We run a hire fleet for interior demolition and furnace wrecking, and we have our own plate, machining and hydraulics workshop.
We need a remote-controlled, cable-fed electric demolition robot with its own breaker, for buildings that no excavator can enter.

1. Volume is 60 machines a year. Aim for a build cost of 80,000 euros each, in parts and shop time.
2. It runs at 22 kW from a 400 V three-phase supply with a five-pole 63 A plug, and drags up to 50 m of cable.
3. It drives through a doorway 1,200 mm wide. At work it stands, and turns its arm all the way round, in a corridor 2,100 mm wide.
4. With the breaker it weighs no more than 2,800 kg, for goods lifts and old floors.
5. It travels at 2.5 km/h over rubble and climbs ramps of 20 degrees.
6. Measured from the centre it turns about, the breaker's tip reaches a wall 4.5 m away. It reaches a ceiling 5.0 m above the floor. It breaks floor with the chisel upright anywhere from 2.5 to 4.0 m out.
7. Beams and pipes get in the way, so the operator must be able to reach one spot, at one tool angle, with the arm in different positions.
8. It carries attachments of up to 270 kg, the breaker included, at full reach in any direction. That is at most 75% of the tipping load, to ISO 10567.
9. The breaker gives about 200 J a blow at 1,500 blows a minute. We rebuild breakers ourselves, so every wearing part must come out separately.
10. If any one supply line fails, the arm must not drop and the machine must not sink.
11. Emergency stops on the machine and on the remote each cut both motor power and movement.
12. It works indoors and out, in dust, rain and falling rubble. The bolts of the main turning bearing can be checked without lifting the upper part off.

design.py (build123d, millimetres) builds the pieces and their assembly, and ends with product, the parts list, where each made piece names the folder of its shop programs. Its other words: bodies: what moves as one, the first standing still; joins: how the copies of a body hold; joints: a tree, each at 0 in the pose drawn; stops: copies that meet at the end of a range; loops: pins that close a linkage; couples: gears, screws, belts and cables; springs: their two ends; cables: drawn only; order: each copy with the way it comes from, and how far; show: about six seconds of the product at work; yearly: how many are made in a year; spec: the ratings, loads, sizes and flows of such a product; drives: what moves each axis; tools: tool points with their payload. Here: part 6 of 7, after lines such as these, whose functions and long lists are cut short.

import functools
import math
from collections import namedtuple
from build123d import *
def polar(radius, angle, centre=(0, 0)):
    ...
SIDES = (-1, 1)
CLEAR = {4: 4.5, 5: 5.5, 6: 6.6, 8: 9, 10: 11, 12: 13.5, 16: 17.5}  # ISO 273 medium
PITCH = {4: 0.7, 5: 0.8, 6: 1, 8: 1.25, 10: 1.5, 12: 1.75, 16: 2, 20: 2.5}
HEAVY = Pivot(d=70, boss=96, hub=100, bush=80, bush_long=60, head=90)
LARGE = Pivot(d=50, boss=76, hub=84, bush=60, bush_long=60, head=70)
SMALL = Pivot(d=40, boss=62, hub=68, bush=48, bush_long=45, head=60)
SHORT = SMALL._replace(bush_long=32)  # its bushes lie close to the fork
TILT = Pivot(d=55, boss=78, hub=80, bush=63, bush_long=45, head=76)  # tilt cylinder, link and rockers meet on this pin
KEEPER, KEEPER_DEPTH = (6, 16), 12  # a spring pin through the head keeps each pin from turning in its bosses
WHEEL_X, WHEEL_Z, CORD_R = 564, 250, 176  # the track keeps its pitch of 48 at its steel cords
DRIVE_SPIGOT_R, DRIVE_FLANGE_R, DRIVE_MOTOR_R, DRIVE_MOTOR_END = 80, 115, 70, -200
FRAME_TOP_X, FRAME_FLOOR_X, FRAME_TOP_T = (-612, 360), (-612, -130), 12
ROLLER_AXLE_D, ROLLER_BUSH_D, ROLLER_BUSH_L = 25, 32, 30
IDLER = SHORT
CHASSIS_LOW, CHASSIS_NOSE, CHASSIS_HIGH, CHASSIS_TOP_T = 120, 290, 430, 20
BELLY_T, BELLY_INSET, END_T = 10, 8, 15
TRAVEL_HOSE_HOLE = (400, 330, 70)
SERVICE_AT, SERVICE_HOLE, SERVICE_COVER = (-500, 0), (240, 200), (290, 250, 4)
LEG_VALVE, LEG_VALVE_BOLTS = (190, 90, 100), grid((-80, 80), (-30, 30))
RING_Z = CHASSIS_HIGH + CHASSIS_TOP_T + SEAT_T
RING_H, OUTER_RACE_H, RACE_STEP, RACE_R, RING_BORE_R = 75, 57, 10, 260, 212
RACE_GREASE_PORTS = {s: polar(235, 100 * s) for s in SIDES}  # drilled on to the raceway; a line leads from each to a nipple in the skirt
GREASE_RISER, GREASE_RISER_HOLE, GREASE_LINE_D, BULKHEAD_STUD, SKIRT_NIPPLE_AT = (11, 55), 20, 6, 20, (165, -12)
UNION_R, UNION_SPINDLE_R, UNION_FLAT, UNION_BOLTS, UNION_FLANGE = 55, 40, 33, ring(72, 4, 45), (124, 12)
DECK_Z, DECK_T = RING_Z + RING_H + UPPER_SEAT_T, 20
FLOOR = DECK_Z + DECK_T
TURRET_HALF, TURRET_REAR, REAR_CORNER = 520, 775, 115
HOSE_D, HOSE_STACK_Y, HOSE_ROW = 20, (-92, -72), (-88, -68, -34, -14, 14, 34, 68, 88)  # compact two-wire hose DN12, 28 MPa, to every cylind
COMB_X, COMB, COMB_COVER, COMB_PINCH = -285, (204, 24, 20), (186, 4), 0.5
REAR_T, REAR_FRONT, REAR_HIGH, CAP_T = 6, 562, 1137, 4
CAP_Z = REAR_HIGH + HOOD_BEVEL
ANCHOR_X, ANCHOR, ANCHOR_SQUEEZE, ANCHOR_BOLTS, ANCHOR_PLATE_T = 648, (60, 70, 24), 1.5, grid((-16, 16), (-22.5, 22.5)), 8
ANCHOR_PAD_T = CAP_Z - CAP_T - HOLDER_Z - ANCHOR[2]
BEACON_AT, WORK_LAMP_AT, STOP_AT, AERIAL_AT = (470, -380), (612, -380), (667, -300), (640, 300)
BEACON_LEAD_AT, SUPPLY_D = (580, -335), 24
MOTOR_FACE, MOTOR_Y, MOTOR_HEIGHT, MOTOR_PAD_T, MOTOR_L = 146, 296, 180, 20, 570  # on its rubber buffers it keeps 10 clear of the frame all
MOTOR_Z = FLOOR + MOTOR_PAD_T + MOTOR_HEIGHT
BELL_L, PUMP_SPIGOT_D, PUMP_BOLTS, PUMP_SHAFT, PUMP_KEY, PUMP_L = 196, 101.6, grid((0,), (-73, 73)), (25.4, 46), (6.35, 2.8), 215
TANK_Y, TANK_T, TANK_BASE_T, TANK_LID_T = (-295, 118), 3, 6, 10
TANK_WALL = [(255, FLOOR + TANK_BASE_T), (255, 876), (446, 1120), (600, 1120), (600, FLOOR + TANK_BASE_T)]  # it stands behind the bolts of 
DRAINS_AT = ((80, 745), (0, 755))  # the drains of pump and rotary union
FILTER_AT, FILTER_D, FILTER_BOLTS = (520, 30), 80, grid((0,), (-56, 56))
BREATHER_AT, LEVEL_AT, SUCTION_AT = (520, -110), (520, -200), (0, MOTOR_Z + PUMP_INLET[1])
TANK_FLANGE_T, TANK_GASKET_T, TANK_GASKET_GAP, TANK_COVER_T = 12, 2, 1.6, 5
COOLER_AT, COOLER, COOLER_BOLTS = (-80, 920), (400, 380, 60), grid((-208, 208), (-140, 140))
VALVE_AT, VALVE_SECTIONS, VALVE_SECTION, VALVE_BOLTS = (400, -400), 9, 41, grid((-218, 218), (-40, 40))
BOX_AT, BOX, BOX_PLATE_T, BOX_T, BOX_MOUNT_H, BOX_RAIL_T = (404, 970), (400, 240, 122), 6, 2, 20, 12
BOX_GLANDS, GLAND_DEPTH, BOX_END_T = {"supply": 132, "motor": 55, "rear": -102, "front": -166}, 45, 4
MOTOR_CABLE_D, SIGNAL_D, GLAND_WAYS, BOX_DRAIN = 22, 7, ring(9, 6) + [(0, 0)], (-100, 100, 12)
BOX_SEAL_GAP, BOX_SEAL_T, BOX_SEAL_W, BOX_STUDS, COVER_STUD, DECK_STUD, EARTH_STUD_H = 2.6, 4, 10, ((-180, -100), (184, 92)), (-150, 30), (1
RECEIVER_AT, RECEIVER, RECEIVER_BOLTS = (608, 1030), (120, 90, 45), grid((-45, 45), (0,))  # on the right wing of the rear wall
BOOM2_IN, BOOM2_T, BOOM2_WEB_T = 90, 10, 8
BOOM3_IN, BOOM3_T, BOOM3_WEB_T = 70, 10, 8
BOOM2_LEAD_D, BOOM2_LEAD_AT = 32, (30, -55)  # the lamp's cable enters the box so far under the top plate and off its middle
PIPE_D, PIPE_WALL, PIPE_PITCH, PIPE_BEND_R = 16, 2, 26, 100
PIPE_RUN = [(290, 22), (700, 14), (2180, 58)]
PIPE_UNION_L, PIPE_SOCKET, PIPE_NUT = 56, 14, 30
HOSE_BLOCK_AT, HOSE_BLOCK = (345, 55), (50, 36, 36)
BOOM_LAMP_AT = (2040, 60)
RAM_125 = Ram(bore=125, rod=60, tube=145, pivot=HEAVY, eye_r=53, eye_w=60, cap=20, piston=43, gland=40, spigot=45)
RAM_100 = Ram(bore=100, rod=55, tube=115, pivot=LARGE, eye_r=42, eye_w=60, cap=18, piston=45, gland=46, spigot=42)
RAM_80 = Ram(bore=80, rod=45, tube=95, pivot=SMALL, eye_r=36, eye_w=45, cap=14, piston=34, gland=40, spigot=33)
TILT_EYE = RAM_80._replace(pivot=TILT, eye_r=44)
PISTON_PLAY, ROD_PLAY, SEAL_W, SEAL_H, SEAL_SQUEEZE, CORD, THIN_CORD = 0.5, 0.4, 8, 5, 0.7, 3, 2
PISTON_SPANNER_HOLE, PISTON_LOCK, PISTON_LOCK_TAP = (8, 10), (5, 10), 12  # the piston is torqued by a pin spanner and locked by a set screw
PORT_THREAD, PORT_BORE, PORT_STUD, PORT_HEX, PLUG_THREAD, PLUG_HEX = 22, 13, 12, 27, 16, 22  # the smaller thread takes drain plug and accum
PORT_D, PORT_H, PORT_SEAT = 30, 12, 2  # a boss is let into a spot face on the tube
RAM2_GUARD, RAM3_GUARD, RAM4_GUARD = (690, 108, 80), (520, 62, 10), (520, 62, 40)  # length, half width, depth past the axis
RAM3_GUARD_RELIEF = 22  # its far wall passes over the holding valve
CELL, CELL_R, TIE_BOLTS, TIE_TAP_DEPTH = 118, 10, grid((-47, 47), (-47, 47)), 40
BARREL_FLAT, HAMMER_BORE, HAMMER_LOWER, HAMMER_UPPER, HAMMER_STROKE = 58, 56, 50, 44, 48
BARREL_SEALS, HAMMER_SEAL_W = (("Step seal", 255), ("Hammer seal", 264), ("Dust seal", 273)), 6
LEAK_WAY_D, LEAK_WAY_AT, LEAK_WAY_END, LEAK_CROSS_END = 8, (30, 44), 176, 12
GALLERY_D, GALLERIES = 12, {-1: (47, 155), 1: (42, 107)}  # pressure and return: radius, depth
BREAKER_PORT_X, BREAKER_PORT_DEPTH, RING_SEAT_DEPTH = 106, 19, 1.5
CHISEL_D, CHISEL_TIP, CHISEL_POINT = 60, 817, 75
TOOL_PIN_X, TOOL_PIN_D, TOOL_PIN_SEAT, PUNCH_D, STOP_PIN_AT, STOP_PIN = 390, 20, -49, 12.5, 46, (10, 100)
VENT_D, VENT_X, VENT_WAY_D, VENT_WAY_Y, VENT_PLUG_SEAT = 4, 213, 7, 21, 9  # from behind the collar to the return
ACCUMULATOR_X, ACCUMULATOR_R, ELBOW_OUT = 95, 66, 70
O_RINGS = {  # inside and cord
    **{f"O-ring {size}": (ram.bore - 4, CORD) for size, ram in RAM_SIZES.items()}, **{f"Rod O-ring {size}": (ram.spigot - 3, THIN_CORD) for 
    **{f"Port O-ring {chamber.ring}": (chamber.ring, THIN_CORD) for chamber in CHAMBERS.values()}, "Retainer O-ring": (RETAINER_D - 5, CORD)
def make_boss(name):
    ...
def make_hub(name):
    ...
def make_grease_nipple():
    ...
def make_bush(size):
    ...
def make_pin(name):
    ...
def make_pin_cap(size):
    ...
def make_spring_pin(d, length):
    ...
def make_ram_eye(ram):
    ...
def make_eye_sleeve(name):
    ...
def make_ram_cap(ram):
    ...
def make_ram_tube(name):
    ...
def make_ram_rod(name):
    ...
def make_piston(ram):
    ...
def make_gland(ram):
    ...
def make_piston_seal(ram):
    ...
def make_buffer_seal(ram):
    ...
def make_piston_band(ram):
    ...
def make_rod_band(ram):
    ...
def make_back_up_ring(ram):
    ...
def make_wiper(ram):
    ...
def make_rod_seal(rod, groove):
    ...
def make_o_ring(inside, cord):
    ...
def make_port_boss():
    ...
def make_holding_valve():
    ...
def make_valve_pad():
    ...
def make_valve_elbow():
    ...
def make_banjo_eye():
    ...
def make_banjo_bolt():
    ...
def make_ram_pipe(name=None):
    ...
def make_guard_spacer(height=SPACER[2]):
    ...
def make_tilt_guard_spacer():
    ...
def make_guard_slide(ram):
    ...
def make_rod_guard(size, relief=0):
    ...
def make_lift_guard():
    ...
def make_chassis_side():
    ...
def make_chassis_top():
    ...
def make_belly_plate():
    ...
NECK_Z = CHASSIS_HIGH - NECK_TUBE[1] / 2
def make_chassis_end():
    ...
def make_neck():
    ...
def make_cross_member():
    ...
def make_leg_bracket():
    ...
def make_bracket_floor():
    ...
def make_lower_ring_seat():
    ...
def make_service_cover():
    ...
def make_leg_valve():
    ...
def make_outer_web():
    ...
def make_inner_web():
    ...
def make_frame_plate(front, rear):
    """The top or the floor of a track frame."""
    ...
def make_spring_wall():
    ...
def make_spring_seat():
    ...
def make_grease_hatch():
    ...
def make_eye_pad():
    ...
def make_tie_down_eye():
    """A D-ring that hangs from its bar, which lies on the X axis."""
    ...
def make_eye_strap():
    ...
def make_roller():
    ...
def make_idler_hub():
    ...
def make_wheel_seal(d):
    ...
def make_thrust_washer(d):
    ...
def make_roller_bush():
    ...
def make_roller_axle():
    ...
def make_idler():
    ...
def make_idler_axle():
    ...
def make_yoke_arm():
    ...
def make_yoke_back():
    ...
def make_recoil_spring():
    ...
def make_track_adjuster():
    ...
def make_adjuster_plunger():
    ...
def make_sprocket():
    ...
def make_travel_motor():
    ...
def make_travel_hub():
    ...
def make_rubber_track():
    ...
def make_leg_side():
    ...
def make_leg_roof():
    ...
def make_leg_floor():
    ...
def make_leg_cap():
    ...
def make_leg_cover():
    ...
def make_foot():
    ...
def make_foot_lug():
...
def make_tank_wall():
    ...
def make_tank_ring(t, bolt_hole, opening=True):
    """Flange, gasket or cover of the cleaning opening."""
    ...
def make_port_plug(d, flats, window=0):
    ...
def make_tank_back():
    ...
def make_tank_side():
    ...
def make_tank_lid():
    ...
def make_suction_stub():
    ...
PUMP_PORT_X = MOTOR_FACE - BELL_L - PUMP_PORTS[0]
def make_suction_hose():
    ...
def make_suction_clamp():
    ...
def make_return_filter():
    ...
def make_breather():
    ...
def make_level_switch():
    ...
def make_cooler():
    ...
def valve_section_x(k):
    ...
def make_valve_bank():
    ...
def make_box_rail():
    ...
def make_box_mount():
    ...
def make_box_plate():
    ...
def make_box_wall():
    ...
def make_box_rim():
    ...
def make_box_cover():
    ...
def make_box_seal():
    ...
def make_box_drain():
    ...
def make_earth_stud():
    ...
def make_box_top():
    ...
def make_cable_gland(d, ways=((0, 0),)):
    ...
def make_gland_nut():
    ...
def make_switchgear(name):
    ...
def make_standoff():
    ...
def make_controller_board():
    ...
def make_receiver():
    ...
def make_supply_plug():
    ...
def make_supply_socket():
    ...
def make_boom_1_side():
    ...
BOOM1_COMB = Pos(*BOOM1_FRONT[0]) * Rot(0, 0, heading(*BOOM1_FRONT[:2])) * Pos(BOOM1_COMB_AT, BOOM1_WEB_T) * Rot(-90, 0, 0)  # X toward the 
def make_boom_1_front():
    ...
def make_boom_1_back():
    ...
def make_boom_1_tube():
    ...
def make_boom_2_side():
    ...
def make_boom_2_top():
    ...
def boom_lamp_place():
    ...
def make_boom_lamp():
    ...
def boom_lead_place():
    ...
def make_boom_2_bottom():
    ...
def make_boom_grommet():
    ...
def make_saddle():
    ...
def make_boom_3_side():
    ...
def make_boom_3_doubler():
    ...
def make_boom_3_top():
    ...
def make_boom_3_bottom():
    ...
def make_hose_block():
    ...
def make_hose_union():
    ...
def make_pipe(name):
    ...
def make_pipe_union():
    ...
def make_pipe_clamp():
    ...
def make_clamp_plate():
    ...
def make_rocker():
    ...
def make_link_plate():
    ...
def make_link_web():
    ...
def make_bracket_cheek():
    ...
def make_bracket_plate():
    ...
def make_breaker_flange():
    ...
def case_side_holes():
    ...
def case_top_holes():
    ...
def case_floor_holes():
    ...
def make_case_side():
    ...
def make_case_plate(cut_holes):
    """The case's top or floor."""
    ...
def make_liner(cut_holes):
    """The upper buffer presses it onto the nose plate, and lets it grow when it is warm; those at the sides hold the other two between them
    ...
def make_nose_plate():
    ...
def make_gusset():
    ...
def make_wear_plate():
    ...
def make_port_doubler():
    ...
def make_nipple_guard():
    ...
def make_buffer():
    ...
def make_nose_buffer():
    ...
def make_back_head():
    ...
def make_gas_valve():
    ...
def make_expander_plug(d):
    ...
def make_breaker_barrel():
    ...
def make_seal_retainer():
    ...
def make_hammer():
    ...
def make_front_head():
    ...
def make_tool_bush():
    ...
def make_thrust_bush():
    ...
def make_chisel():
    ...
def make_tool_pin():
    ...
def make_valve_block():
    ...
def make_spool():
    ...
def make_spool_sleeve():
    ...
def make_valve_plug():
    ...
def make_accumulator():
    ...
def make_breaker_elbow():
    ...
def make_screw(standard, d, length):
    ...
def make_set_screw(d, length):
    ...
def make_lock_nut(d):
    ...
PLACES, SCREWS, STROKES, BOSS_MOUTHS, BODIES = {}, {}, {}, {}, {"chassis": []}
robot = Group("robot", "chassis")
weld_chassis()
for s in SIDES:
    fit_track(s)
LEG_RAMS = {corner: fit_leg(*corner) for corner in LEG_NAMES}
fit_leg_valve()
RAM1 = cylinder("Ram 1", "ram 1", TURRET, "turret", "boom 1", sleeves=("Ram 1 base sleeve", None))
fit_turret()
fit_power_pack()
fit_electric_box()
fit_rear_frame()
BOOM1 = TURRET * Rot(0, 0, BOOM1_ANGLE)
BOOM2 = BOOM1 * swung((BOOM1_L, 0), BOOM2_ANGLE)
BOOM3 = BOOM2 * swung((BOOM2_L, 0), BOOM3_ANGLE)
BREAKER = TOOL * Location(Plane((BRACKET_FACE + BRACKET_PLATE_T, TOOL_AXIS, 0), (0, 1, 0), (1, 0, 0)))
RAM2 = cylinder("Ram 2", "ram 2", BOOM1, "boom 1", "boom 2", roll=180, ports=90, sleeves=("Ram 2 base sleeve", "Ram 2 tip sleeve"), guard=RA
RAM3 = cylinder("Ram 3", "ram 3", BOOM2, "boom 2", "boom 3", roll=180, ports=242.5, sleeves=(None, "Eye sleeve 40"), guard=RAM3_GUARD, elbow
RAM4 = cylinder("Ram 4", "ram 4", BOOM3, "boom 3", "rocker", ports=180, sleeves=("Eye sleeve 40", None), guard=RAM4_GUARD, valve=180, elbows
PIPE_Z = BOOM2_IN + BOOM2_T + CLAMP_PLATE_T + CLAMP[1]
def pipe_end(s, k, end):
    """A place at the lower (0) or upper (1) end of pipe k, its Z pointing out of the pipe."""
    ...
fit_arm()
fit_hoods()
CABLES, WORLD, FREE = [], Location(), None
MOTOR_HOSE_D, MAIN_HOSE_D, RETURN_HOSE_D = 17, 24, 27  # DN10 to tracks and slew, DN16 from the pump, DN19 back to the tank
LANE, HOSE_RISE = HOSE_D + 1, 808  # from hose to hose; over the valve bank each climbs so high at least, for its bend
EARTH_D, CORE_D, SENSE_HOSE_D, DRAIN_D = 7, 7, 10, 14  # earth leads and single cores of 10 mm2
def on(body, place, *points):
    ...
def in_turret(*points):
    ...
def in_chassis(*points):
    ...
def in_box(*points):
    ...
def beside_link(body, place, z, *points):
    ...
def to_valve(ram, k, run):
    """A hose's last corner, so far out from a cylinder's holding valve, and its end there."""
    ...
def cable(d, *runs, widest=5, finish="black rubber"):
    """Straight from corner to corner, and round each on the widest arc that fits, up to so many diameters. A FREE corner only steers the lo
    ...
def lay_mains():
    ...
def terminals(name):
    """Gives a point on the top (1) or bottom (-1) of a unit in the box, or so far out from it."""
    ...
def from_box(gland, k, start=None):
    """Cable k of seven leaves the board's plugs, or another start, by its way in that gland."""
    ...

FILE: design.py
def lay_earth():
    (bond, earth), top, deep = BOX_STUDS, BOX_PLATE_T + EARTH_STUD_H, BOX_PLATE_T + GLAND_DEPTH
    leads = [in_box((BOX_GLANDS[name], BOX[1] / 2 - 12, deep - CORE_D), (BOX_GLANDS[name], 80, deep - 2 * CORE_D), (*earth, top)) for name in ("supply", "motor")]
    leads += [in_box((*bond, top), (*bond, 70), (*COVER_STUD, 70), (*COVER_STUD, BOX_PLATE_T + BOX[2] + BOX_SEAL_GAP - EARTH_STUD_H)),
              from_box("front", 5, [(*bond, top), (bond[0], -80, deep), (BOX_GLANDS["front"] + 4.5, 30, deep - 8)])
              + in_turret((120, -385, 1110), (120, DECK_STUD[1], 700), (*DECK_STUD, FLOOR + EARTH_STUD_H))]
    for lead in leads:
        cable(EARTH_D, lead, widest=3.2, finish="#9cc21c plastic")


def lay_signals():
    receiver = lambda x, z: [(x, 400, z), (x, TURRET_HALF - REAR_T - RECEIVER[2], z)]
    rear = [[(400, -345, 1143), (STOP_AT[0] - 60, -345, 1143), (*STOP_AT, 1143), (*STOP_AT, CAP_Z - 45)],
            [(400, -415, 1146), (560, -415, 1146), (*WORK_LAMP_AT, 1160), (*WORK_LAMP_AT, CAP_Z - 20)],
            [(400, -335, 1152), (*BEACON_LEAD_AT, 1152), (*BEACON_LEAD_AT, CAP_Z + 34), (540, -352, CAP_Z + 30), (*polar(42, 22, BEACON_AT), CAP_Z + 14)],
            [(400, -318, 1125), (610, -318, 1112), (610, COOLER_AT[0], 1112), (610, *COOLER_AT), (634, *COOLER_AT)],
            [(400, -308, 1125), (620, -308, 1122), (620, 250, 1122), *receiver(620, RECEIVER_AT[1])],
            [(400, LEVEL_AT[1], 1130), (470, LEVEL_AT[1], 1136), (LEVEL_AT[0] - 16, LEVEL_AT[1], 1145)],
            [(405, -290, 1130), (440, -60, 1137), (440, FILTER_AT[1], 1140), (FILTER_AT[0] - 42, FILTER_AT[1], 1148)]]
    relay = terminals("Safety relay")
    for k, way in enumerate(rear):
        cable(SIGNAL_D, from_box("rear", k, None if k else [relay(1, -6, 51), relay(1, -6, 51, 14)]), in_turret(*way), widest=3.2)
    cable(SIGNAL_D, in_turret((STOP_AT[0], STOP_AT[1] + 11, CAP_Z - 42), (STOP_AT[0], -268, 1146), (STOP_AT[0], 130, 1146), (630, 190, 1168), (630, 280, 1168),
                              *receiver(630, RECEIVER_AT[1] + 25)))  # the receiver's stop contacts, in series with the button
    cable(SIGNAL_D, in_turret((*AERIAL_AT, CAP_Z - 20), (*AERIAL_AT, 1182), (595, 330, 1160), *receiver(590, RECEIVER_AT[1] + 45)))

    lamp = lambda s: on("turret", skirt_lamp_place(s), (28, 0, -35), (28, 0, 0))
    front = lambda k, *runs: cable(SIGNAL_D, from_box("front", k), *runs, widest=3.2)
    front(0, in_turret((172, -430, 1125), (172, -430, 765), (VALVE_AT[0] + valve_section_x(0) - 18, -430, 765)))
    front(1, in_turret((170, -340, 1125), (150, -240, 880), (105, -205, 740), (125, -150, 745), (110, -60, 735), (30, -17, 735)))
    front(2, in_turret((150, -440, 1115), (130, -455, 660), (-60, -470, 655)), lamp(-1))
    front(3, in_turret((160, -360, 1120), (85, -270, 770), (25, -215, 698), (25, -90, 698), (66, -40, 684), (66, 40, 686), (12, 110, 688), (12, 205, 688), (-250, 205, 655)), lamp(1))
    front(4, in_turret((165, -350, 1120), (75, -275, 750), (12, -215, 684), (12, -85, 684), (-70, -45, 684), (-130, 0, 660), (-215, 0, 644), (COMB_X + 30, 0, FLOOR + SIGNAL_D / 2),
                       (-370, 0, FLOOR + SIGNAL_D / 2)), on(FREE, WORLD, (-385, 0, 745)), through_comb(SIGNAL_D, 0),
          on("boom 1", BOOM1, (403, -100, 0), (403, -40, 0), (403, -30, -104), (470, 68, -104), (760, 72, -96), (840, 85, -60)), on(FREE, BOOM2, (-110, 10, -55)),
          on("boom 2", BOOM2, (-10, 75, BOOM2_LEAD_AT[1])), on("boom 2", BOOM2 * boom_lead_place(), (0, 0, 24), (0, 0, -40)),
          on("boom 2", BOOM2, (380, -20, BOOM2_LEAD_AT[1]), (BOOM_LAMP_AT[0] - 60, 0, -BOOM_LAMP_AT[1])),
          on("boom 2", BOOM2 * boom_lamp_place(), (0, 0, -45), (0, 0, -BOOM2_WEB_T)))
    front(6, in_turret((300, -320, 1146), (420, -299, 1134), (630, -299, 1131), (630, 205, 1131), (MOTOR_FACE + 175, MOTOR_Y - 50, 1110), (MOTOR_FACE + 175, MOTOR_Y - 50, MOTOR_Z + 245)))  # the motor's thermistors
    cable(SIGNAL_D, in_chassis((0, 0, DECK_Z - 250), (0, 0, 306), (-300, 0, 306), (-300, 0, 170), (SERVICE_AT[0] + 65, 0, 170)))


def lay_main_hoses():
    pump = MOTOR_FACE - BELL_L - 60
    cable(MAIN_HOSE_D, in_turret((PUMP_PORT_X, 262, 700), (55, 262, 700), (55, 115, 700), (82, 0, 700), (55, -115, 700), (55, -215, 700), (110, -400, 680), (VALVE_AT[0] - 204, -400, 680)))
    cable(RETURN_HOSE_D, in_turret((596, -430, FLOOR + 120), (600, -424, 812), (620, -268, 785), (TURRET_REAR - REAR_T - COOLER[2], -262, 765)))
    cable(RETURN_HOSE_D, in_turret((740, FILTER_AT[1], COOLER_AT[1] + COOLER[1] / 2), (736, FILTER_AT[1], 1208), (610, FILTER_AT[1], 1186), (FILTER_AT[0] + 42, FILTER_AT[1], 1165)))
    cable(SENSE_HOSE_D, in_turret((pump - 60, MOTOR_Y - 45, MOTOR_Z + 85), (pump - 60, 205, MOTOR_Z + 85), (-75, 222, 684), (-10, 222, 682), (45, 255, 682), (78, 215, 684), (78, 120, 684), (104, 60, 700),
                                  (104, -60, 700), (76, -115, 686), (76, -215, 682), (125, -375, 660), (VALVE_AT[0] - 204, -375, 660)))
    (y, z), mouth = DRAINS_AT[0], TANK_WALL[0][0] - PORT_H - 34
    cable(DRAIN_D, in_turret((pump - 20, MOTOR_Y - 70, MOTOR_Z + 20), (pump - 20, 199, MOTOR_Z - 6), (-45, 205, 725), (28, 205, 703), (28, y, 703), (85, y, z), (mouth, y, z)))
    y, z = DRAINS_AT[1]
    cable(DRAIN_D, in_turret((*polar(UNION_R - 10, 33), DECK_Z + 130), (*polar(UNION_R - 10, 33), z), (150, y + 8, z), (mouth - 15, y, z), (mouth, y, z)))


def from_valve(n, y=None, outlet=None):
    """Hose n leaves its section under the box, and crosses the left cheek in a bundle of four by four. With y, it turns down there."""
    (section, port), (column, row) = outlet or divmod(n + 2, 2), divmod(n, 4)
    x, side, lane, level = VALVE_AT[0] + valve_section_x(section), VALVE_AT[1] + 14 + 30 * port, 127 + LANE * column, 771 + HOSE_D * row
    return in_turret((x, side, FLOOR + 134), (x, side, max(level, HOSE_RISE)), (lane, side, level), (lane, TANK_Y[0], level), *([] if y is None else [(lane, y, level)])), lane, level


def lay_turret_hoses():
    for port in range(2):  # slew drive
        x, y = VALVE_AT[0] + valve_section_x(0), VALVE_AT[1] + 14 + 30 * port
        cable(MOTOR_HOSE_D, in_turret((x, y, FLOOR + 134), (x, y, 790), (150, y + 8, 850), (70, y + 8, 850)))
    for n, (x, y, z) in enumerate([(110, -48, 667), (127, -48, 650), (127, -31, 650), (127, -14, 650), (148, -45, 631), (148, -25, 631)]):  # tracks and legs, to the rotary union
        cable(MOTOR_HOSE_D if n < 4 else HOSE_D, from_valve(n, y - LANE * (n == 0))[0], in_turret((x, y, z), (math.sqrt(UNION_R**2 - y**2), y, z)), widest=3.2)
    cable(HOSE_D, from_valve(6, -190)[0], to_valve(RAM1, 0, 172), widest=3.2)
    cable(HOSE_D, from_valve(7, -136)[0], to_valve(RAM1, 1, 143), widest=3.2)


def lay_grease_lines():
    for s, (x, y) in RACE_GREASE_PORTS.items():
        z, nipple = RING_Z + RING_H + GREASE_RISER[1], skirt_lamp_place(s) * Pos(*skirt_nipple_spot(s))
        cable(GREASE_LINE_D, in_turret((x - 8, y, z), (x - 35, y - s * 12, z)), on("turret", nipple, (0, 0, -BULKHEAD_STUD - 35), (0, 0, -BULKHEAD_STUD)))


def through_comb(d, across):
    return on("boom 1", BOOM1 * BOOM1_COMB, (150, -across, d / 2), (-55, -across, d / 2))


def to_boom_1(j):
    """Hose j of eight runs along the deck, loops round the heel of boom 1 and lies on its front plate. Hoses j and 7 - j share a section."""
    layer, column = divmod(j, 2)
    y, stack, across, low = -128 + LANE * (j % 4), HOSE_STACK_Y[column], HOSE_ROW[j], FLOOR + HOSE_D / 2
    start, lane, _ = from_valve(8 + (j + 4) % 8, y, (VALVE_SECTIONS - 4 + min(j, 7 - j), j > 3))
    z, fan = low + HOSE_D * layer, -125 + 22 * layer + 10 * column
    return (start + in_turret((lane, y, z), (10, stack, z), (fan, stack, z), (COMB_X + 45 + 8 * layer, across, low), (-400 - 9 * (j % 3), across, low))
            + on(FREE, WORLD, (-415 - 9 * (j % 3), across, 770)) + through_comb(HOSE_D, across))


def lay_arm_hoses():
    cable(HOSE_D, to_boom_1(3), on("boom 1", BOOM1, (416, -108, -28), (426, 10, -49), (566, 10, -66)), on(FREE, BOOM1, (595, -105, -72)), to_valve(RAM2, 0, 50), widest=8)
    cable(HOSE_D, to_boom_1(4), on("boom 1", BOOM1, (385, -120, -10)), on(FREE, BOOM1, (450, -122, -70)), to_valve(RAM2, 1, 60), widest=8)
    for s in SIDES:
        for k in range(3):  # through boom 1, round the back of its head and up to the pipes
            x, y = PIPE_RUN[0][0] - PIPE_UNION_L, PIPE_RUN[0][1] - k * PIPE_PITCH
            cable(HOSE_D, to_boom_1(k if s < 0 else 7 - k), on("boom 1", BOOM1, (423 + 9 * k, -110 - 8 * k, s * (93 - HOSE_D * k)), (411 + 28 * k, 100 - 18 * k, s * (87 - 3 * k)), (860, 125 - 15 * k, s * (84 + LANE * k))),
                  on(FREE, BOOM2, (-60, 135 - 15 * k, s * (84 + LANE * k))), on("boom 2", BOOM2, (75, 135 - 20 * k, s * PIPE_Z), (x - 50 - 10 * k, y + 2, s * PIPE_Z)),
                  on("boom 2", BOOM2 * pipe_end(s, k, 0), (0, 0, PIPE_UNION_L)), widest=8)
    end = lambda s, k, run: on("boom 2", BOOM2 * pipe_end(s, k, 1), (0, 0, PIPE_UNION_L), (0, 0, run))
    cable(HOSE_D, end(1, 2, 100), on("boom 2", BOOM2, (1675, -35, 165)), to_valve(RAM3, 0, 70), widest=8)
    cable(HOSE_D, end(-1, 2, 100), on("boom 2", BOOM2, (1665, -45, -160)), on(RAM3.body, BOOM2, (1743, -138, -140)), to_valve(RAM3, 1, 36), widest=3.5)
    for s, dip in zip(SIDES, (0, 45)):
        z, (x, y) = s * (PIPE_Z + 4), HOSE_BLOCK_AT
        block = lambda e: on("boom 3", BOOM3, *((x + e * (HOSE_BLOCK[0] / 2 + 34 + run), y, s * (BOOM3_IN + BOOM3_T + HOSE_BLOCK[2] / 2)) for run in (0, 45)))
        cable(HOSE_D, end(s, 0, 110), beside_link("boom 3", BOOM3, z + s * LANE, (-55, 108), (55, 85), (130, -35 - dip), (255, -45 - dip)),
              beside_link(FREE, BOOM3, z + s * LANE, (300, 60)), to_valve(RAM4, s < 0, 75), widest=8)
        cable(HOSE_D, end(s, 1, 180), beside_link("boom 3", BOOM3, z, (-20, 75), (95, 45), (95 + dip, -195 - dip), (250 + dip, -195 - dip)),
              beside_link("boom 3", BOOM3, s * 112, (215, 30)), block(-1)[:1], widest=8)
        loop = [(530, 15), (640, -300), (860, -315), (965, -130)] if s < 0 else [(540, 0), (700, -335), (940, -345), (1020, -130)]
        cable(HOSE_D, block(1), beside_link("boom 3", BOOM3, z, *loop), on("tool", BREAKER, *((0, s * (CELL / 2 + ELBOW_OUT), along) for along in (-95, BREAKER_PORT_X - 45))), widest=12)


def lay_chassis_hoses():
    valve_top = CHASSIS_LOW + BELLY_INSET + BELLY_T + LEG_VALVE[2]
    for s in SIDES:
        cable(HOSE_D, in_chassis((-UNION_FLAT, s * 12, 345), (-345, s * 15, 345), (-345, s * 15, 205), (SERVICE_AT[0] + 65, s * 15, 205)))
        for port, d in ((-1, MOTOR_HOSE_D), (0, SENSE_HOSE_D), (1, MOTOR_HOSE_D)):  # the drain lies between the two working lines
            x, z = TRAVEL_HOSE_HOLE[0], TRAVEL_HOSE_HOLE[1] + 14 * port
            motor = polar(DRIVE_MOTOR_R, 150 - 14 * port, (WHEEL_X, WHEEL_Z))
            cable(d, in_chassis((UNION_FLAT, s * 12, z + 25), (x, s * 12, z), (x, s * 275, z), (motor[0], s * 275, motor[1])))
    for (e, s), ram in LEG_RAMS.items():
        for k in range(2):
            x, y, z = SERVICE_AT[0] + e * (48 - 32 * k), s * (12 + LANE * k), NECK_Z + 14 - LANE * k
            round_union = [(a, s * (56 + LANE * k), z) for a in (-150, 150)] + [(600, y, z)] if e > 0 else []
            end = to_valve(ram, k == (e == s), 130)
            cable(HOSE_D, in_chassis((x, y, valve_top), (x, y, z), *round_union, (end[0][1].X, y, z)), end, widest=3.2)


for lay in (lay_mains, lay_earth, lay_signals, lay_main_hoses, lay_turret_hoses, lay_arm_hoses, lay_chassis_hoses, lay_grease_lines):
    lay()


def copies(name, shape):
    return [place * shape for place in PLACES[name]]


if __name__ == "__main__":
    assembly = Compound(children=[
        *copies("Chassis side", make_chassis_side()),  # Chassis side
        *copies("Belly plate", make_belly_plate()),  # Belly plate
        *copies("Chassis end", make_chassis_end()),  # Chassis end
        *copies("Cross member", make_cross_member()),  # Cross member
        *copies("Neck", make_neck()),  # Neck
        *copies("Chassis top", make_chassis_top()),  # Chassis top
        *copies("Lower ring seat", make_lower_ring_seat()),  # Lower ring seat
        *copies("Leg bracket", make_leg_bracket()),  # Leg bracket
        *copies("Bracket floor", make_bracket_floor()),  # Bracket floor
        *copies("Pivot hub", make_hub("Pivot hub")),  # Pivot hub
        *copies("Leg ram boss", make_boss("Leg ram boss")),  # Leg ram boss
        *copies("Inner web", make_inner_web()),  # Inner web
        *copies("Spring wall", make_spring_wall()),  # Spring wall
        *copies("Frame top", make_frame_plate(*FRAME_TOP_X)),  # Frame top
        *copies("Frame floor", make_frame_plate(*FRAME_FLOOR_X)),  # Frame floor
        *copies("Outer web", make_outer_web()),  # Outer web
        *copies("Eye pad", make_eye_pad()),  # Eye pad
        *copies("Eye strap", make_eye_strap()),  # Eye strap
        *copies("Tie-down eye", make_tie_down_eye()),  # Tie-down eye
        *copies("Bush 40", make_bush(SMALL)),  # Bush 40
        *copies("Grease nipple", make_grease_nipple()),  # Grease nipple
        *copies("Travel motor", make_travel_motor()),  # Travel motor
        *copies("Travel hub", make_travel_hub()),  # Travel hub
        *copies("Bolt M12x30, thread lock", make_screw("ISO4017", 12, 30)),  # Bolt M12x30, thread lock
        *copies("Sprocket", make_sprocket()),  # Sprocket
        *copies("Cap screw M12x40, thread lock", make_screw("ISO4762", 12, 40)),  # Cap screw M12x40, thread lock
        *copies("Idler", make_idler()),  # Idler
        *copies("Idler hub", make_idler_hub()),  # Idler hub
        *copies("Idler bush", make_bush(IDLER)),  # Idler bush
        *copies("Wheel seal 40", make_wheel_seal(IDLER.d)),  # Wheel seal 40
        *copies("Thrust washer 40", make_thrust_washer(IDLER.d)),  # Thrust washer 40
        *copies("Yoke back", make_yoke_back()),  # Yoke back
        *copies("Yoke arm", make_yoke_arm()),  # Yoke arm
        *copies("Idler axle", make_idler_axle()),  # Idler axle
        *copies("Track adjuster", make_track_adjuster()),  # Track adjuster
        *copies("Adjuster plunger", make_adjuster_plunger()),  # Adjuster plunger
        *copies("Spring seat", make_spring_seat()),  # Spring seat
        *copies("Recoil spring", make_recoil_spring()),  # Recoil spring
        *copies("Lock nut M20", make_lock_nut(20)),  # Lock nut M20
        *copies("Bolt M8x30, thread lock", make_screw("ISO4017", 8, 30)),  # Bolt M8x30, thread lock
        *copies("Roller", make_roller()),  # Roller
        *copies("Roller bush", make_roller_bush()),  # Roller bush
        *copies("Wheel seal 25", make_wheel_seal(ROLLER_AXLE_D)),  # Wheel seal 25
        *copies("Thrust washer 25", make_thrust_washer(ROLLER_AXLE_D)),  # Thrust washer 25
        *copies("Roller axle", make_roller_axle()),  # Roller axle
        *copies("Bolt M12x25, thread lock", make_screw("ISO4017", 12, 25)),  # Bolt M12x25, thread lock
        *copies("Rubber track", make_rubber_track()),  # Rubber track
        *copies("Grease hatch", make_grease_hatch()),  # Grease hatch
        *copies("Button screw M8x12, thread lock", make_screw("ISO7380", 8, 12)),  # Button screw M8x12, thread lock
        *copies("Leg ram tube", make_ram_tube("Leg ram")),  # Leg ram tube
        *copies("Ram cap 80", make_ram_cap(RAM_80)),  # Ram cap 80
        *copies("Ram eye 40", make_ram_eye(RAM_80)),  # Ram eye 40
        *copies("Port boss", make_port_boss()),  # Port boss
        *copies("Leg ram rod", make_ram_rod("Leg ram")),  # Leg ram rod
        *copies("Gland 80", make_gland(RAM_80)),  # Gland 80
        *copies("O-ring 80", make_o_ring(*O_RINGS["O-ring 80"])),  # O-ring 80
        *copies("Rod seal 80", make_rod_seal(RAM_80.rod, SEAL_W)),  # Rod seal 80
        *copies("Wiper 80", make_wiper(RAM_80)),  # Wiper 80
        *copies("Rod O-ring 80", make_o_ring(*O_RINGS["Rod O-ring 80"])),  # Rod O-ring 80
        *copies("Piston 80", make_piston(RAM_80)),  # Piston 80
        *copies("Piston seal 80", make_piston_seal(RAM_80)),  # Piston seal 80
        *copies("Piston band 80", make_piston_band(RAM_80)),  # Piston band 80
        *copies("Rod band 80", make_rod_band(RAM_80)),  # Rod band 80
        *copies("Buffer seal 80", make_buffer_seal(RAM_80)),  # Buffer seal 80
        *copies("Back-up ring 80", make_back_up_ring(RAM_80)),  # Back-up ring 80
        *copies("Holding valve", make_holding_valve()),  # Holding valve
        *copies("Valve pad", make_valve_pad()),  # Valve pad
        *copies("Valve elbow", make_valve_elbow()),  # Valve elbow
        *copies("Banjo eye", make_banjo_eye()),  # Banjo eye
        *copies("Banjo bolt", make_banjo_bolt()),  # Banjo bolt
        *copies("Base port pipe", make_ram_pipe()),  # Base port pipe
        *copies("Leg ram pipe", make_ram_pipe("Leg ram")),  # Leg ram pipe
        *copies("Ram 1 pipe", make_ram_pipe("Ram 1")),  # Ram 1 pipe
        *copies("Ram 2 pipe", make_ram_pipe("Ram 2")),  # Ram 2 pipe
        *copies("Ram 3 pipe", make_ram_pipe("Ram 3")),  # Ram 3 pipe
        *copies("Ram 4 pipe", make_ram_pipe("Ram 4")),  # Ram 4 pipe
        *copies("Cap screw M6x25, thread lock", make_screw("ISO4762", 6, 25)),  # Cap screw M6x25, thread lock
        *copies("Piston set screw, thread lock", make_set_screw(*PISTON_LOCK)),  # Piston set screw, thread lock
        *copies("Leg ram pin", make_pin("Leg ram pin")),  # Leg ram pin
        *copies("Keeper pin", make_spring_pin(*KEEPER)),  # Keeper pin
        *copies("Pin cap 40", make_pin_cap(SMALL)),  # Pin cap 40
        *copies("Bolt M12x20, thread lock", make_screw("ISO4017", 12, 20)),  # Bolt M12x20, thread lock
        *copies("Leg side", make_leg_side()),  # Leg side
        *copies("Leg floor", make_leg_floor()),  # Leg floor

        *copies("Leg cap", make_leg_cap()),  # Leg cap
        *copies("Leg roof", make_leg_roof()),  # Leg roof
        *copies("Fork boss", make_boss("Fork boss")),  # Fork boss
        *copies("Leg cover", make_leg_cover()),  # Leg cover
        *copies("Button screw M6x10, thread lock", make_screw("ISO7380", 6, 10)),  # Button screw M6x10, thread lock
        *copies("Foot", make_foot()),  # Foot
        *copies("Foot lug", make_foot_lug()),  # Foot lug
        *copies("Foot pin", make_foot_pin()),  # Foot pin
        *copies("E-clip", make_e_clip()),  # E-clip
        *copies("Fork pin", make_pin("Fork pin")),  # Fork pin
        *copies("Leg guard", make_leg_guard()),  # Leg guard
        *copies("Guard strap", make_guard_strap()),  # Guard strap
        *copies("Wear pad", make_wear_pad()),  # Wear pad
        *copies("Bolt M8x16, thread lock", make_screw("ISO4017", 8, 16)),  # Bolt M8x16, thread lock
        *copies("Leg valve", make_leg_valve()),  # Leg valve
        *copies("Bolt M8x20, thread lock", make_screw("ISO4017", 8, 20)),  # Bolt M8x20, thread lock
        *copies("Service cover", make_service_cover()),  # Service cover
        *copies("Button screw M8x16, thread lock", make_screw("ISO7380", 8, 16)),  # Button screw M8x16, thread lock
        *copies("Ram 1 tube", make_ram_tube("Ram 1")),  # Ram 1 tube
        *copies("Ram cap 125", make_ram_cap(RAM_125)),  # Ram cap 125
        *copies("Ram eye 70", make_ram_eye(RAM_125)),  # Ram eye 70
        *copies("Eye sleeve 40", make_eye_sleeve("Eye sleeve 40")),  # Eye sleeve 40
        *copies("Ram 2 tip sleeve", make_eye_sleeve("Ram 2 tip sleeve")),  # Ram 2 tip sleeve
        *copies("Ram 2 base sleeve", make_eye_sleeve("Ram 2 base sleeve")),  # Ram 2 base sleeve
        *copies("Ram 1 base sleeve", make_eye_sleeve("Ram 1 base sleeve")),  # Ram 1 base sleeve
        *copies("Bush 70", make_bush(HEAVY)),  # Bush 70
        *copies("Ram 1 rod", make_ram_rod("Ram 1")),  # Ram 1 rod
        *copies("Gland 125", make_gland(RAM_125)),  # Gland 125
        *copies("O-ring 125", make_o_ring(*O_RINGS["O-ring 125"])),  # O-ring 125
        *copies("Rod seal 125", make_rod_seal(RAM_125.rod, SEAL_W)),  # Rod seal 125
        *copies("Wiper 125", make_wiper(RAM_125)),  # Wiper 125
        *copies("Rod O-ring 125", make_o_ring(*O_RINGS["Rod O-ring 125"])),  # Rod O-ring 125
        *copies("Piston 125", make_piston(RAM_125)),  # Piston 125
        *copies("Piston seal 125", make_piston_seal(RAM_125)),  # Piston seal 125
        *copies("Piston band 125", make_piston_band(RAM_125)),  # Piston band 125
        *copies("Rod band 125", make_rod_band(RAM_125)),  # Rod band 125
        *copies("Buffer seal 125", make_buffer_seal(RAM_125)),  # Buffer seal 125
        *copies("Back-up ring 125", make_back_up_ring(RAM_125)),  # Back-up ring 125
        *copies("Outer race", make_outer_race()),  # Outer race
        *copies("Inner race", make_inner_race()),  # Inner race
        *copies("Cap screw M16x80, thread lock", make_screw("ISO4762", 16, 80)),  # Cap screw M16x80, thread lock
        *copies("Deck", make_deck()),  # Deck
        *copies("Upper ring seat", make_upper_ring_seat()),  # Upper ring seat
        *copies("Pinion guard", make_pinion_guard()),  # Pinion guard
        *copies("Pinion guard floor", make_pinion_guard_floor()),  # Pinion guard floor
        *copies("Ring guard", make_ring_guard()),  # Ring guard
        *copies("Earth stud", make_earth_stud()),  # Earth stud
        *copies("Cheek", make_cheek()),  # Cheek
        *copies("Left skirt front", make_skirt_front(-1)),  # Left skirt front
        *copies("Left skirt", make_skirt(-1)),  # Left skirt
        *copies("Left sill", make_sill(-1)),  # Left sill
        *copies("Right skirt front", make_skirt_front(1)),  # Right skirt front
        *copies("Right skirt", make_skirt(1)),  # Right skirt
        *copies("Right sill", make_sill(1)),  # Right sill
        *copies("Wing block", make_wing_block()),  # Wing block
        *copies("Cheek boss", make_boss("Cheek boss")),  # Cheek boss
        *copies("Cheek ram boss", make_boss("Cheek ram boss")),  # Cheek ram boss
        *copies("Cap screw M16x45, thread lock", make_screw("ISO4762", 16, 45)),  # Cap screw M16x45, thread lock
        *copies("Union housing", make_union_housing()),  # Union housing
        *copies("Union spindle", make_union_spindle()),  # Union spindle
        *copies("Cap screw M8x30, thread lock", make_screw("ISO4762", 8, 30)),  # Cap screw M8x30, thread lock
        *copies("Cheek ram pin", make_pin("Cheek ram pin")),  # Cheek ram pin
        *copies("Pin cap 70", make_pin_cap(HEAVY)),  # Pin cap 70
        *copies("Slew drive", make_slew_drive()),  # Slew drive
        *copies("Slew pinion", make_slew_pinion()),  # Slew pinion
        *copies("Cap screw M12x35, thread lock", make_screw("ISO4762", 12, 35)),  # Cap screw M12x35, thread lock
        *copies("Skirt lamp", make_skirt_lamp()),  # Skirt lamp
        *copies("Lock nut M8", make_lock_nut(8)),  # Lock nut M8
        *copies("Grease riser", make_grease_riser()),  # Grease riser
        *copies("Bulkhead nipple", make_bulkhead_nipple()),  # Bulkhead nipple
        *copies("Hose fence", make_hose_fence()),  # Hose fence
        *copies("Hose comb", make_hose_comb()),  # Hose comb
        *copies("Comb cover", make_comb_cover()),  # Comb cover
        *copies("Motor", make_motor()),  # Motor
        *copies("Motor shaft", make_motor_shaft()),  # Motor shaft
        *copies("Coupling", make_coupling()),  # Coupling
        *copies("Bell housing", make_bell_housing()),  # Bell housing
        *copies("Bolt M16x55, thread lock", make_screw("ISO4017", 16, 55)),  # Bolt M16x55, thread lock
        *copies("Lock nut M16", make_lock_nut(16)),  # Lock nut M16
        *copies("Pump", make_pump()),  # Pump
        *copies("Pump shaft", make_pump_shaft()),  # Pump shaft
        *copies("Motor pad", make_motor_pad()),  # Motor pad
        *copies("Lock nut M12", make_lock_nut(12)),  # Lock nut M12
        *copies("Tank base", make_tank_base()),  # Tank base
        *copies("Tank wall", make_tank_wall()),  # Tank wall
        *copies("Tank back", make_tank_back()),  # Tank back
        *copies("Tank side", make_tank_side()),  # Tank side
        *copies("Tank lid", make_tank_lid()),  # Tank lid
        *copies("Tank flange", make_tank_ring(TANK_FLANGE_T, 8)),  # Tank flange
        *copies("Tank gasket", make_tank_ring(TANK_GASKET_T, CLEAR[8])),  # Tank gasket
        *copies("Tank cover", make_tank_ring(TANK_COVER_T, CLEAR[8], opening=False)),  # Tank cover
        *copies("Sight glass", make_port_plug(PORT_THREAD, PORT_HEX, window=14)),  # Sight glass
        *copies("Drain plug", make_port_plug(PLUG_THREAD, PLUG_HEX)),  # Drain plug
        *copies("Suction stub", make_suction_stub()),  # Suction stub
        *copies("Suction hose", make_suction_hose()),  # Suction hose
        *copies("Suction clamp", make_suction_clamp()),  # Suction clamp
        *copies("Hose union", make_hose_union()),  # Hose union
        *copies("Box rail", make_box_rail()),  # Box rail
        *copies("Return filter", make_return_filter()),  # Return filter
        *copies("Breather", make_breather()),  # Breather
        *copies("Level switch", make_level_switch()),  # Level switch
        *copies("Valve bank", make_valve_bank()),  # Valve bank
        *copies("Front ballast", make_ballast("Front ballast")),  # Front ballast
        *copies("Rear ballast", make_ballast("Rear ballast")),  # Rear ballast
        *copies("Corner ballast", make_corner_ballast()),  # Corner ballast
        *copies("Box mount", make_box_mount()),  # Box mount
        *copies("Box plate", make_box_plate()),  # Box plate
        *copies("Box top", make_box_top()),  # Box top
        *copies("Box wall", make_box_wall()),  # Box wall
        *copies("Box rim", make_box_rim()),  # Box rim
        *copies("Box drain", make_box_drain()),  # Box drain
        *copies("Supply gland", make_cable_gland(SUPPLY_D)),  # Supply gland
        *copies("Motor gland", make_cable_gland(MOTOR_CABLE_D)),  # Motor gland
        *copies("Signal gland", make_cable_gland(SIGNAL_D, GLAND_WAYS)),  # Signal gland
        *copies("Box seal", make_box_seal()),  # Box seal
        *copies("Gland nut", make_gland_nut()),  # Gland nut
        *copies("Control fuse", make_switchgear("Control fuse")),  # Control fuse
        *copies("Cap screw M4x8, thread lock", make_screw("ISO4762", 4, 8)),  # Cap screw M4x8, thread lock
        *copies("Main breaker", make_switchgear("Main breaker")),  # Main breaker
        *copies("Contactor", make_switchgear("Contactor")),  # Contactor
        *copies("Power supply", make_switchgear("Power supply")),  # Power supply
        *copies("Safety relay", make_switchgear("Safety relay")),  # Safety relay
        *copies("Standoff", make_standoff()),  # Standoff
        *copies("Controller board", make_controller_board()),  # Controller board
        *copies("Box cover", make_box_cover()),  # Box cover
        *copies("Rear wall", make_rear_wall()),  # Rear wall
        *copies("Top cap", make_top_cap()),  # Top cap
        *copies("Cable holder", make_cable_holder()),  # Cable holder
        *copies("Beacon arm", make_beacon_arm()),  # Beacon arm
        *copies("Hood rest", make_hood_rest()),  # Hood rest
        *copies("Cable grip", make_cable_grip()),  # Cable grip
        *copies("Anchor pad", make_anchor_plate(ANCHOR_PAD_T, CLEAR[8])),  # Anchor pad
        *copies("Cable clamp", make_cable_clamp()),  # Cable clamp
        *copies("Anchor plate", make_anchor_plate(ANCHOR_PLATE_T, 8)),  # Anchor plate
        *copies("Bolt M8x65, thread lock", make_screw("ISO4017", 8, 65)),  # Bolt M8x65, thread lock
        *copies("Cable clip", make_cable_clip()),  # Cable clip
        *copies("Grommet", make_grommet()),  # Grommet
        *copies("Beacon", make_beacon()),  # Beacon
        *copies("Stop button", make_stop_button()),  # Stop button
        *copies("Stop button nut", make_stop_nut()),  # Stop button nut
        *copies("Handle shaft", make_switch_shaft()),  # Handle shaft
        *copies("Shaft grommet", make_shaft_grommet()),  # Shaft grommet
        *copies("Main switch handle", make_main_switch_handle()),  # Main switch handle
        *copies("Work lamp", make_work_lamp()),  # Work lamp
        *copies("Aerial", make_aerial()),  # Aerial
        *copies("Oil cooler", make_cooler()),  # Oil cooler
        *copies("Radio receiver", make_receiver()),  # Radio receiver
        *copies("Button screw M6x16, thread lock", make_screw("ISO7380", 6, 16)),  # Button screw M6x16, thread lock
        *copies("Bolt M12x100, thread lock", make_screw("ISO4017", 12, 100)),  # Bolt M12x100, thread lock
        *copies("Button screw M10x25, thread lock", make_screw("ISO7380", 10, 25)),  # Button screw M10x25, thread lock
        *copies("Supply plug", make_supply_plug()),  # Supply plug
        *copies("Supply socket", make_supply_socket()),  # Supply socket
        *copies("Ram 2 tube", make_ram_tube("Ram 2")),  # Ram 2 tube
        *copies("Ram cap 100", make_ram_cap(RAM_100)),  # Ram cap 100
        *copies("Ram eye 50", make_ram_eye(RAM_100)),  # Ram eye 50
        *copies("Bush 50", make_bush(LARGE)),  # Bush 50
        *copies("Ram 2 rod", make_ram_rod("Ram 2")),  # Ram 2 rod
        *copies("Gland 100", make_gland(RAM_100)),  # Gland 100
        *copies("O-ring 100", make_o_ring(*O_RINGS["O-ring 100"])),  # O-ring 100
        *copies("Rod seal 100", make_rod_seal(RAM_100.rod, SEAL_W)),  # Rod seal 100
        *copies("Wiper 100", make_wiper(RAM_100)),  # Wiper 100
        *copies("Rod O-ring 100", make_o_ring(*O_RINGS["Rod O-ring 100"])),  # Rod O-ring 100
        *copies("Piston 100", make_piston(RAM_100)),  # Piston 100
        *copies("Piston seal 100", make_piston_seal(RAM_100)),  # Piston seal 100
        *copies("Piston band 100", make_piston_band(RAM_100)),  # Piston band 100
        *copies("Rod band 100", make_rod_band(RAM_100)),  # Rod band 100
        *copies("Buffer seal 100", make_buffer_seal(RAM_100)),  # Buffer seal 100
        *copies("Back-up ring 100", make_back_up_ring(RAM_100)),  # Back-up ring 100
        *copies("Ram 3 tube", make_ram_tube("Ram 3")),  # Ram 3 tube
        *copies("Ram 3 rod", make_ram_rod("Ram 3")),  # Ram 3 rod
        *copies("Ram 4 tube", make_ram_tube("Ram 4")),  # Ram 4 tube
        *copies("Ram 4 rod", make_ram_rod("Ram 4")),  # Ram 4 rod
        *copies("Boom 1 side", make_boom_1_side()),  # Boom 1 side
        *copies("Boom 1 front", make_boom_1_front()),  # Boom 1 front
        *copies("Boom 1 back", make_boom_1_back()),  # Boom 1 back
        *copies("Boom 1 tube", make_boom_1_tube()),  # Boom 1 tube
        *copies("Boom 1 hub", make_hub("Boom 1 hub")),  # Boom 1 hub
        *copies("Boom 1 ram boss", make_boss("Boom 1 ram boss")),  # Boom 1 ram boss
        *copies("Head boss", make_boss("Head boss")),  # Head boss
        *copies("Cheek pin", make_pin("Cheek pin")),  # Cheek pin
        *copies("Pin cap 50", make_pin_cap(LARGE)),  # Pin cap 50
        *copies("Boom 1 pin", make_pin("Boom 1 pin")),  # Boom 1 pin
        *copies("Boom 2 side", make_boom_2_side()),  # Boom 2 side
        *copies("Boom 2 top", make_boom_2_top()),  # Boom 2 top
        *copies("Boom 2 bottom", make_boom_2_bottom()),  # Boom 2 bottom
        *copies("Boom grommet", make_boom_grommet()),  # Boom grommet
        *copies("Boom 2 hub", make_hub("Boom 2 hub")),  # Boom 2 hub
        *copies("Boom 2 lift boss", make_boss("Boom 2 lift boss")),  # Boom 2 lift boss
        *copies("Boom 2 ram boss", make_boss("Boom 2 ram boss")),  # Boom 2 ram boss
        *copies("Saddle", make_saddle()),  # Saddle
        *copies("Clamp plate", make_clamp_plate()),  # Clamp plate
        *copies("Boom lamp", make_boom_lamp()),  # Boom lamp
        *copies("Pipe clamp", make_pipe_clamp()),  # Pipe clamp
        *copies("Long pipe", make_pipe("Long pipe")),  # Long pipe
        *copies("Middle pipe", make_pipe("Middle pipe")),  # Middle pipe
        *copies("Pipe union", make_pipe_union()),  # Pipe union
        *copies("Short pipe", make_pipe("Short pipe")),  # Short pipe
        *copies("Button screw M8x35, thread lock", make_screw("ISO7380", 8, 35)),  # Button screw M8x35, thread lock
        *copies("Button screw M8x40, thread lock", make_screw("ISO7380", 8, 40)),  # Button screw M8x40, thread lock
        *copies("Head pin", make_pin("Head pin")),  # Head pin
        *copies("Guard spacer", make_guard_spacer()),  # Guard spacer
        *copies("Lift guard", make_lift_guard()),  # Lift guard
        *copies("Lift pin", make_pin("Lift pin")),  # Lift pin
        *copies("Boom 3 side", make_boom_3_side()),  # Boom 3 side
        *copies("Boom 3 doubler", make_boom_3_doubler()),  # Boom 3 doubler
        *copies("Boom 3 top", make_boom_3_top()),  # Boom 3 top
        *copies("Boom 3 bottom", make_boom_3_bottom()),  # Boom 3 bottom
        *copies("Boom 3 ram boss", make_boss("Boom 3 ram boss")),  # Boom 3 ram boss
        *copies("Hose block", make_hose_block()),  # Hose block
        *copies("Boom 3 pin", make_pin("Boom 3 pin")),  # Boom 3 pin
        *copies("Link plate", make_link_plate()),  # Link plate
        *copies("Link web", make_link_web()),  # Link web
        *copies("Link hub", make_hub("Link hub")),  # Link hub
        *copies("Rocker", make_rocker()),  # Rocker
        *copies("Rocker boss", make_boss("Rocker boss")),  # Rocker boss
        *copies("Rocker pin", make_pin("Rocker pin")),  # Rocker pin
        *copies("Pin cap 55", make_pin_cap(TILT)),  # Pin cap 55
        *copies("Bush 55", make_bush(TILT)),  # Bush 55
        *copies("Ram eye 55", make_ram_eye(TILT_EYE)),  # Ram eye 55
        *copies("Tool hub", make_hub("Tool hub")),  # Tool hub
        *copies("Short bush 40", make_bush(SHORT)),  # Short bush 40
        *copies("Tilt guard spacer", make_tilt_guard_spacer()),  # Tilt guard spacer
        *copies("Button screw M8x25, thread lock", make_screw("ISO7380", 8, 25)),  # Button screw M8x25, thread lock
        *copies("Bracket plate", make_bracket_plate()),  # Bracket plate
        *copies("Bracket cheek", make_bracket_cheek()),  # Bracket cheek
        *copies("Bracket boss", make_boss("Fork boss")),  # Bracket boss
        *copies("Bracket pin", make_pin("Fork pin")),  # Bracket pin
        *copies("Bracket pin cap", make_pin_cap(SMALL)),  # Bracket pin cap
        *copies("Breaker barrel", make_breaker_barrel()),  # Breaker barrel
        *copies("Expander plug 12", make_expander_plug(GALLERY_D)),  # Expander plug 12
        *copies("Expander plug 8", make_expander_plug(LEAK_WAY_D)),  # Expander plug 8
        *copies("Hammer seal 50", make_rod_seal(HAMMER_LOWER, HAMMER_SEAL_W)),  # Hammer seal 50
        *copies("Step seal 50", make_rod_seal(HAMMER_LOWER, HAMMER_SEAL_W)),  # Step seal 50
        *copies("Dust seal 50", make_rod_seal(HAMMER_LOWER, HAMMER_SEAL_W)),  # Dust seal 50
        *copies("Hammer", make_hammer()),  # Hammer
        *copies("Seal retainer", make_seal_retainer()),  # Seal retainer
        *copies("Hammer seal 44", make_rod_seal(HAMMER_UPPER, HAMMER_SEAL_W)),  # Hammer seal 44
        *copies("Step seal 44", make_rod_seal(HAMMER_UPPER, HAMMER_SEAL_W)),  # Step seal 44
        *copies("Retainer O-ring", make_o_ring(*O_RINGS["Retainer O-ring"])),  # Retainer O-ring
        *copies("Back head", make_back_head()),  # Back head
        *copies("Gas valve", make_gas_valve()),  # Gas valve
        *copies("Front head", make_front_head()),  # Front head
        *copies("Cap screw M12x300, thread lock", make_screw("ISO4762", 12, 300)),  # Cap screw M12x300, thread lock
        *copies("Tool bush", make_tool_bush()),  # Tool bush
        *copies("Thrust bush", make_thrust_bush()),  # Thrust bush
        *copies("Dust seal 60", make_rod_seal(CHISEL_D, HAMMER_SEAL_W)),  # Dust seal 60
        *copies("Case side", make_case_side()),  # Case side
        *copies("Case top", make_case_plate(case_top_holes)),  # Case top
        *copies("Case floor", make_case_plate(case_floor_holes)),  # Case floor
        *copies("Breaker flange", make_breaker_flange()),  # Breaker flange
        *copies("Gusset", make_gusset()),  # Gusset
        *copies("Nose plate", make_nose_plate()),  # Nose plate
        *copies("Wear plate", make_wear_plate()),  # Wear plate
        *copies("Port doubler", make_port_doubler()),  # Port doubler
        *copies("Nipple guard", make_nipple_guard()),  # Nipple guard
        *copies("Buffer", make_buffer()),  # Buffer
        *copies("Nose buffer", make_nose_buffer()),  # Nose buffer
        *copies("Side liner", make_liner(case_side_holes)),  # Side liner
        *copies("Top liner", make_liner(case_top_holes)),  # Top liner
        *copies("Floor liner", make_liner(case_floor_holes)),  # Floor liner
        *copies("Chisel", make_chisel()),  # Chisel
        *copies("Tool pin", make_tool_pin()),  # Tool pin
        *copies("Stop pin", make_spring_pin(*STOP_PIN)),  # Stop pin
        *copies("Valve block", make_valve_block()),  # Valve block
        *copies("Expander plug 7", make_expander_plug(VENT_WAY_D)),  # Expander plug 7
        *copies("Spool", make_spool()),  # Spool
        *copies("Spool sleeve", make_spool_sleeve()),  # Spool sleeve
        *copies("Valve plug", make_valve_plug()),  # Valve plug
        *copies("Port O-ring 21", make_o_ring(*O_RINGS["Port O-ring 21"])),  # Port O-ring 21
        *copies("Port O-ring 12", make_o_ring(*O_RINGS["Port O-ring 12"])),  # Port O-ring 12
        *copies("Cap screw M8x35, thread lock", make_screw("ISO4762", 8, 35)),  # Cap screw M8x35, thread lock
        *copies("Accumulator", make_accumulator()),  # Accumulator
        *copies("Breaker elbow", make_breaker_elbow()),  # Breaker elbow
        *copies("Bolt M12x35, thread lock", make_screw("ISO4017", 12, 35)),  # Bolt M12x35, thread lock
        *copies("Rod guard", make_rod_guard(RAM3_GUARD, RAM3_GUARD_RELIEF)),  # Rod guard
        *copies("Tilt guard", make_rod_guard(RAM4_GUARD)),  # Tilt guard
        *copies("Guard slide 100", make_guard_slide(RAM_100)),  # Guard slide 100
        *copies("Guard slide 80", make_guard_slide(RAM_80)),  # Guard slide 80
        *copies("Left hood", make_hood(-1)),  # Left hood
        *copies("Clinch nut", make_clinch_nut()),  # Clinch nut
        *copies("Left hood wall", make_hood_wall(-1)),  # Left hood wall
        *copies("Hood tab", make_hood_tab()),  # Hood tab
        *copies("Bolt M8x12, thread lock", make_screw("ISO4017", 8, 12)),  # Bolt M8x12, thread lock
        *copies("Left side panel", make_side_panel(-1)),  # Left side panel
        *copies("Panel screw M6x10, thread lock", make_screw("flanged", 6, 10)),  # Panel screw M6x10, thread lock
        *copies("Right hood", make_hood(1)),  # Right hood
        *copies("Right hood wall", make_hood_wall(1)),  # Right hood wall
        *copies("Right side panel", make_side_panel(1)),  # Right side panel
    ])

# ================================================================ product
S355, DC01, C45, CRMO, BRONZE = "structural steel S355", "steel DC01", "steel C45", "alloy steel 42CrMo4", "phosphor bronze"
YELLOW, BLACK, TOOL_YELLOW = "#f0ae0a paint", "#1d1e21 paint", "#e0b232 paint"
PIECES = {}


def made(material, finish, *names, **words):
    for name in names:
        PIECES[name] = {"folder": name.lower().replace(" ", "_").replace("-", "_"), "material": material, "finish": finish, **words}


def bought(name, sold_as, finish, material, grams, *threads, **words):
    PIECES[name] = {"bought": sold_as, "finish": finish, "material": material, "grams": grams, **({"threads": list(threads)} if threads else {}), **words}


def thread(male, d, start, end, pitch=None, spot=(0, 0)):
    return {"male": male, "d": d, "pitch": pitch or PITCH[d], "from": [*spot, start], "to": [*spot, end]}


def tapped(spots, d, start, end):
    return [thread(False, d, start, end, spot=spot) for spot in spots]
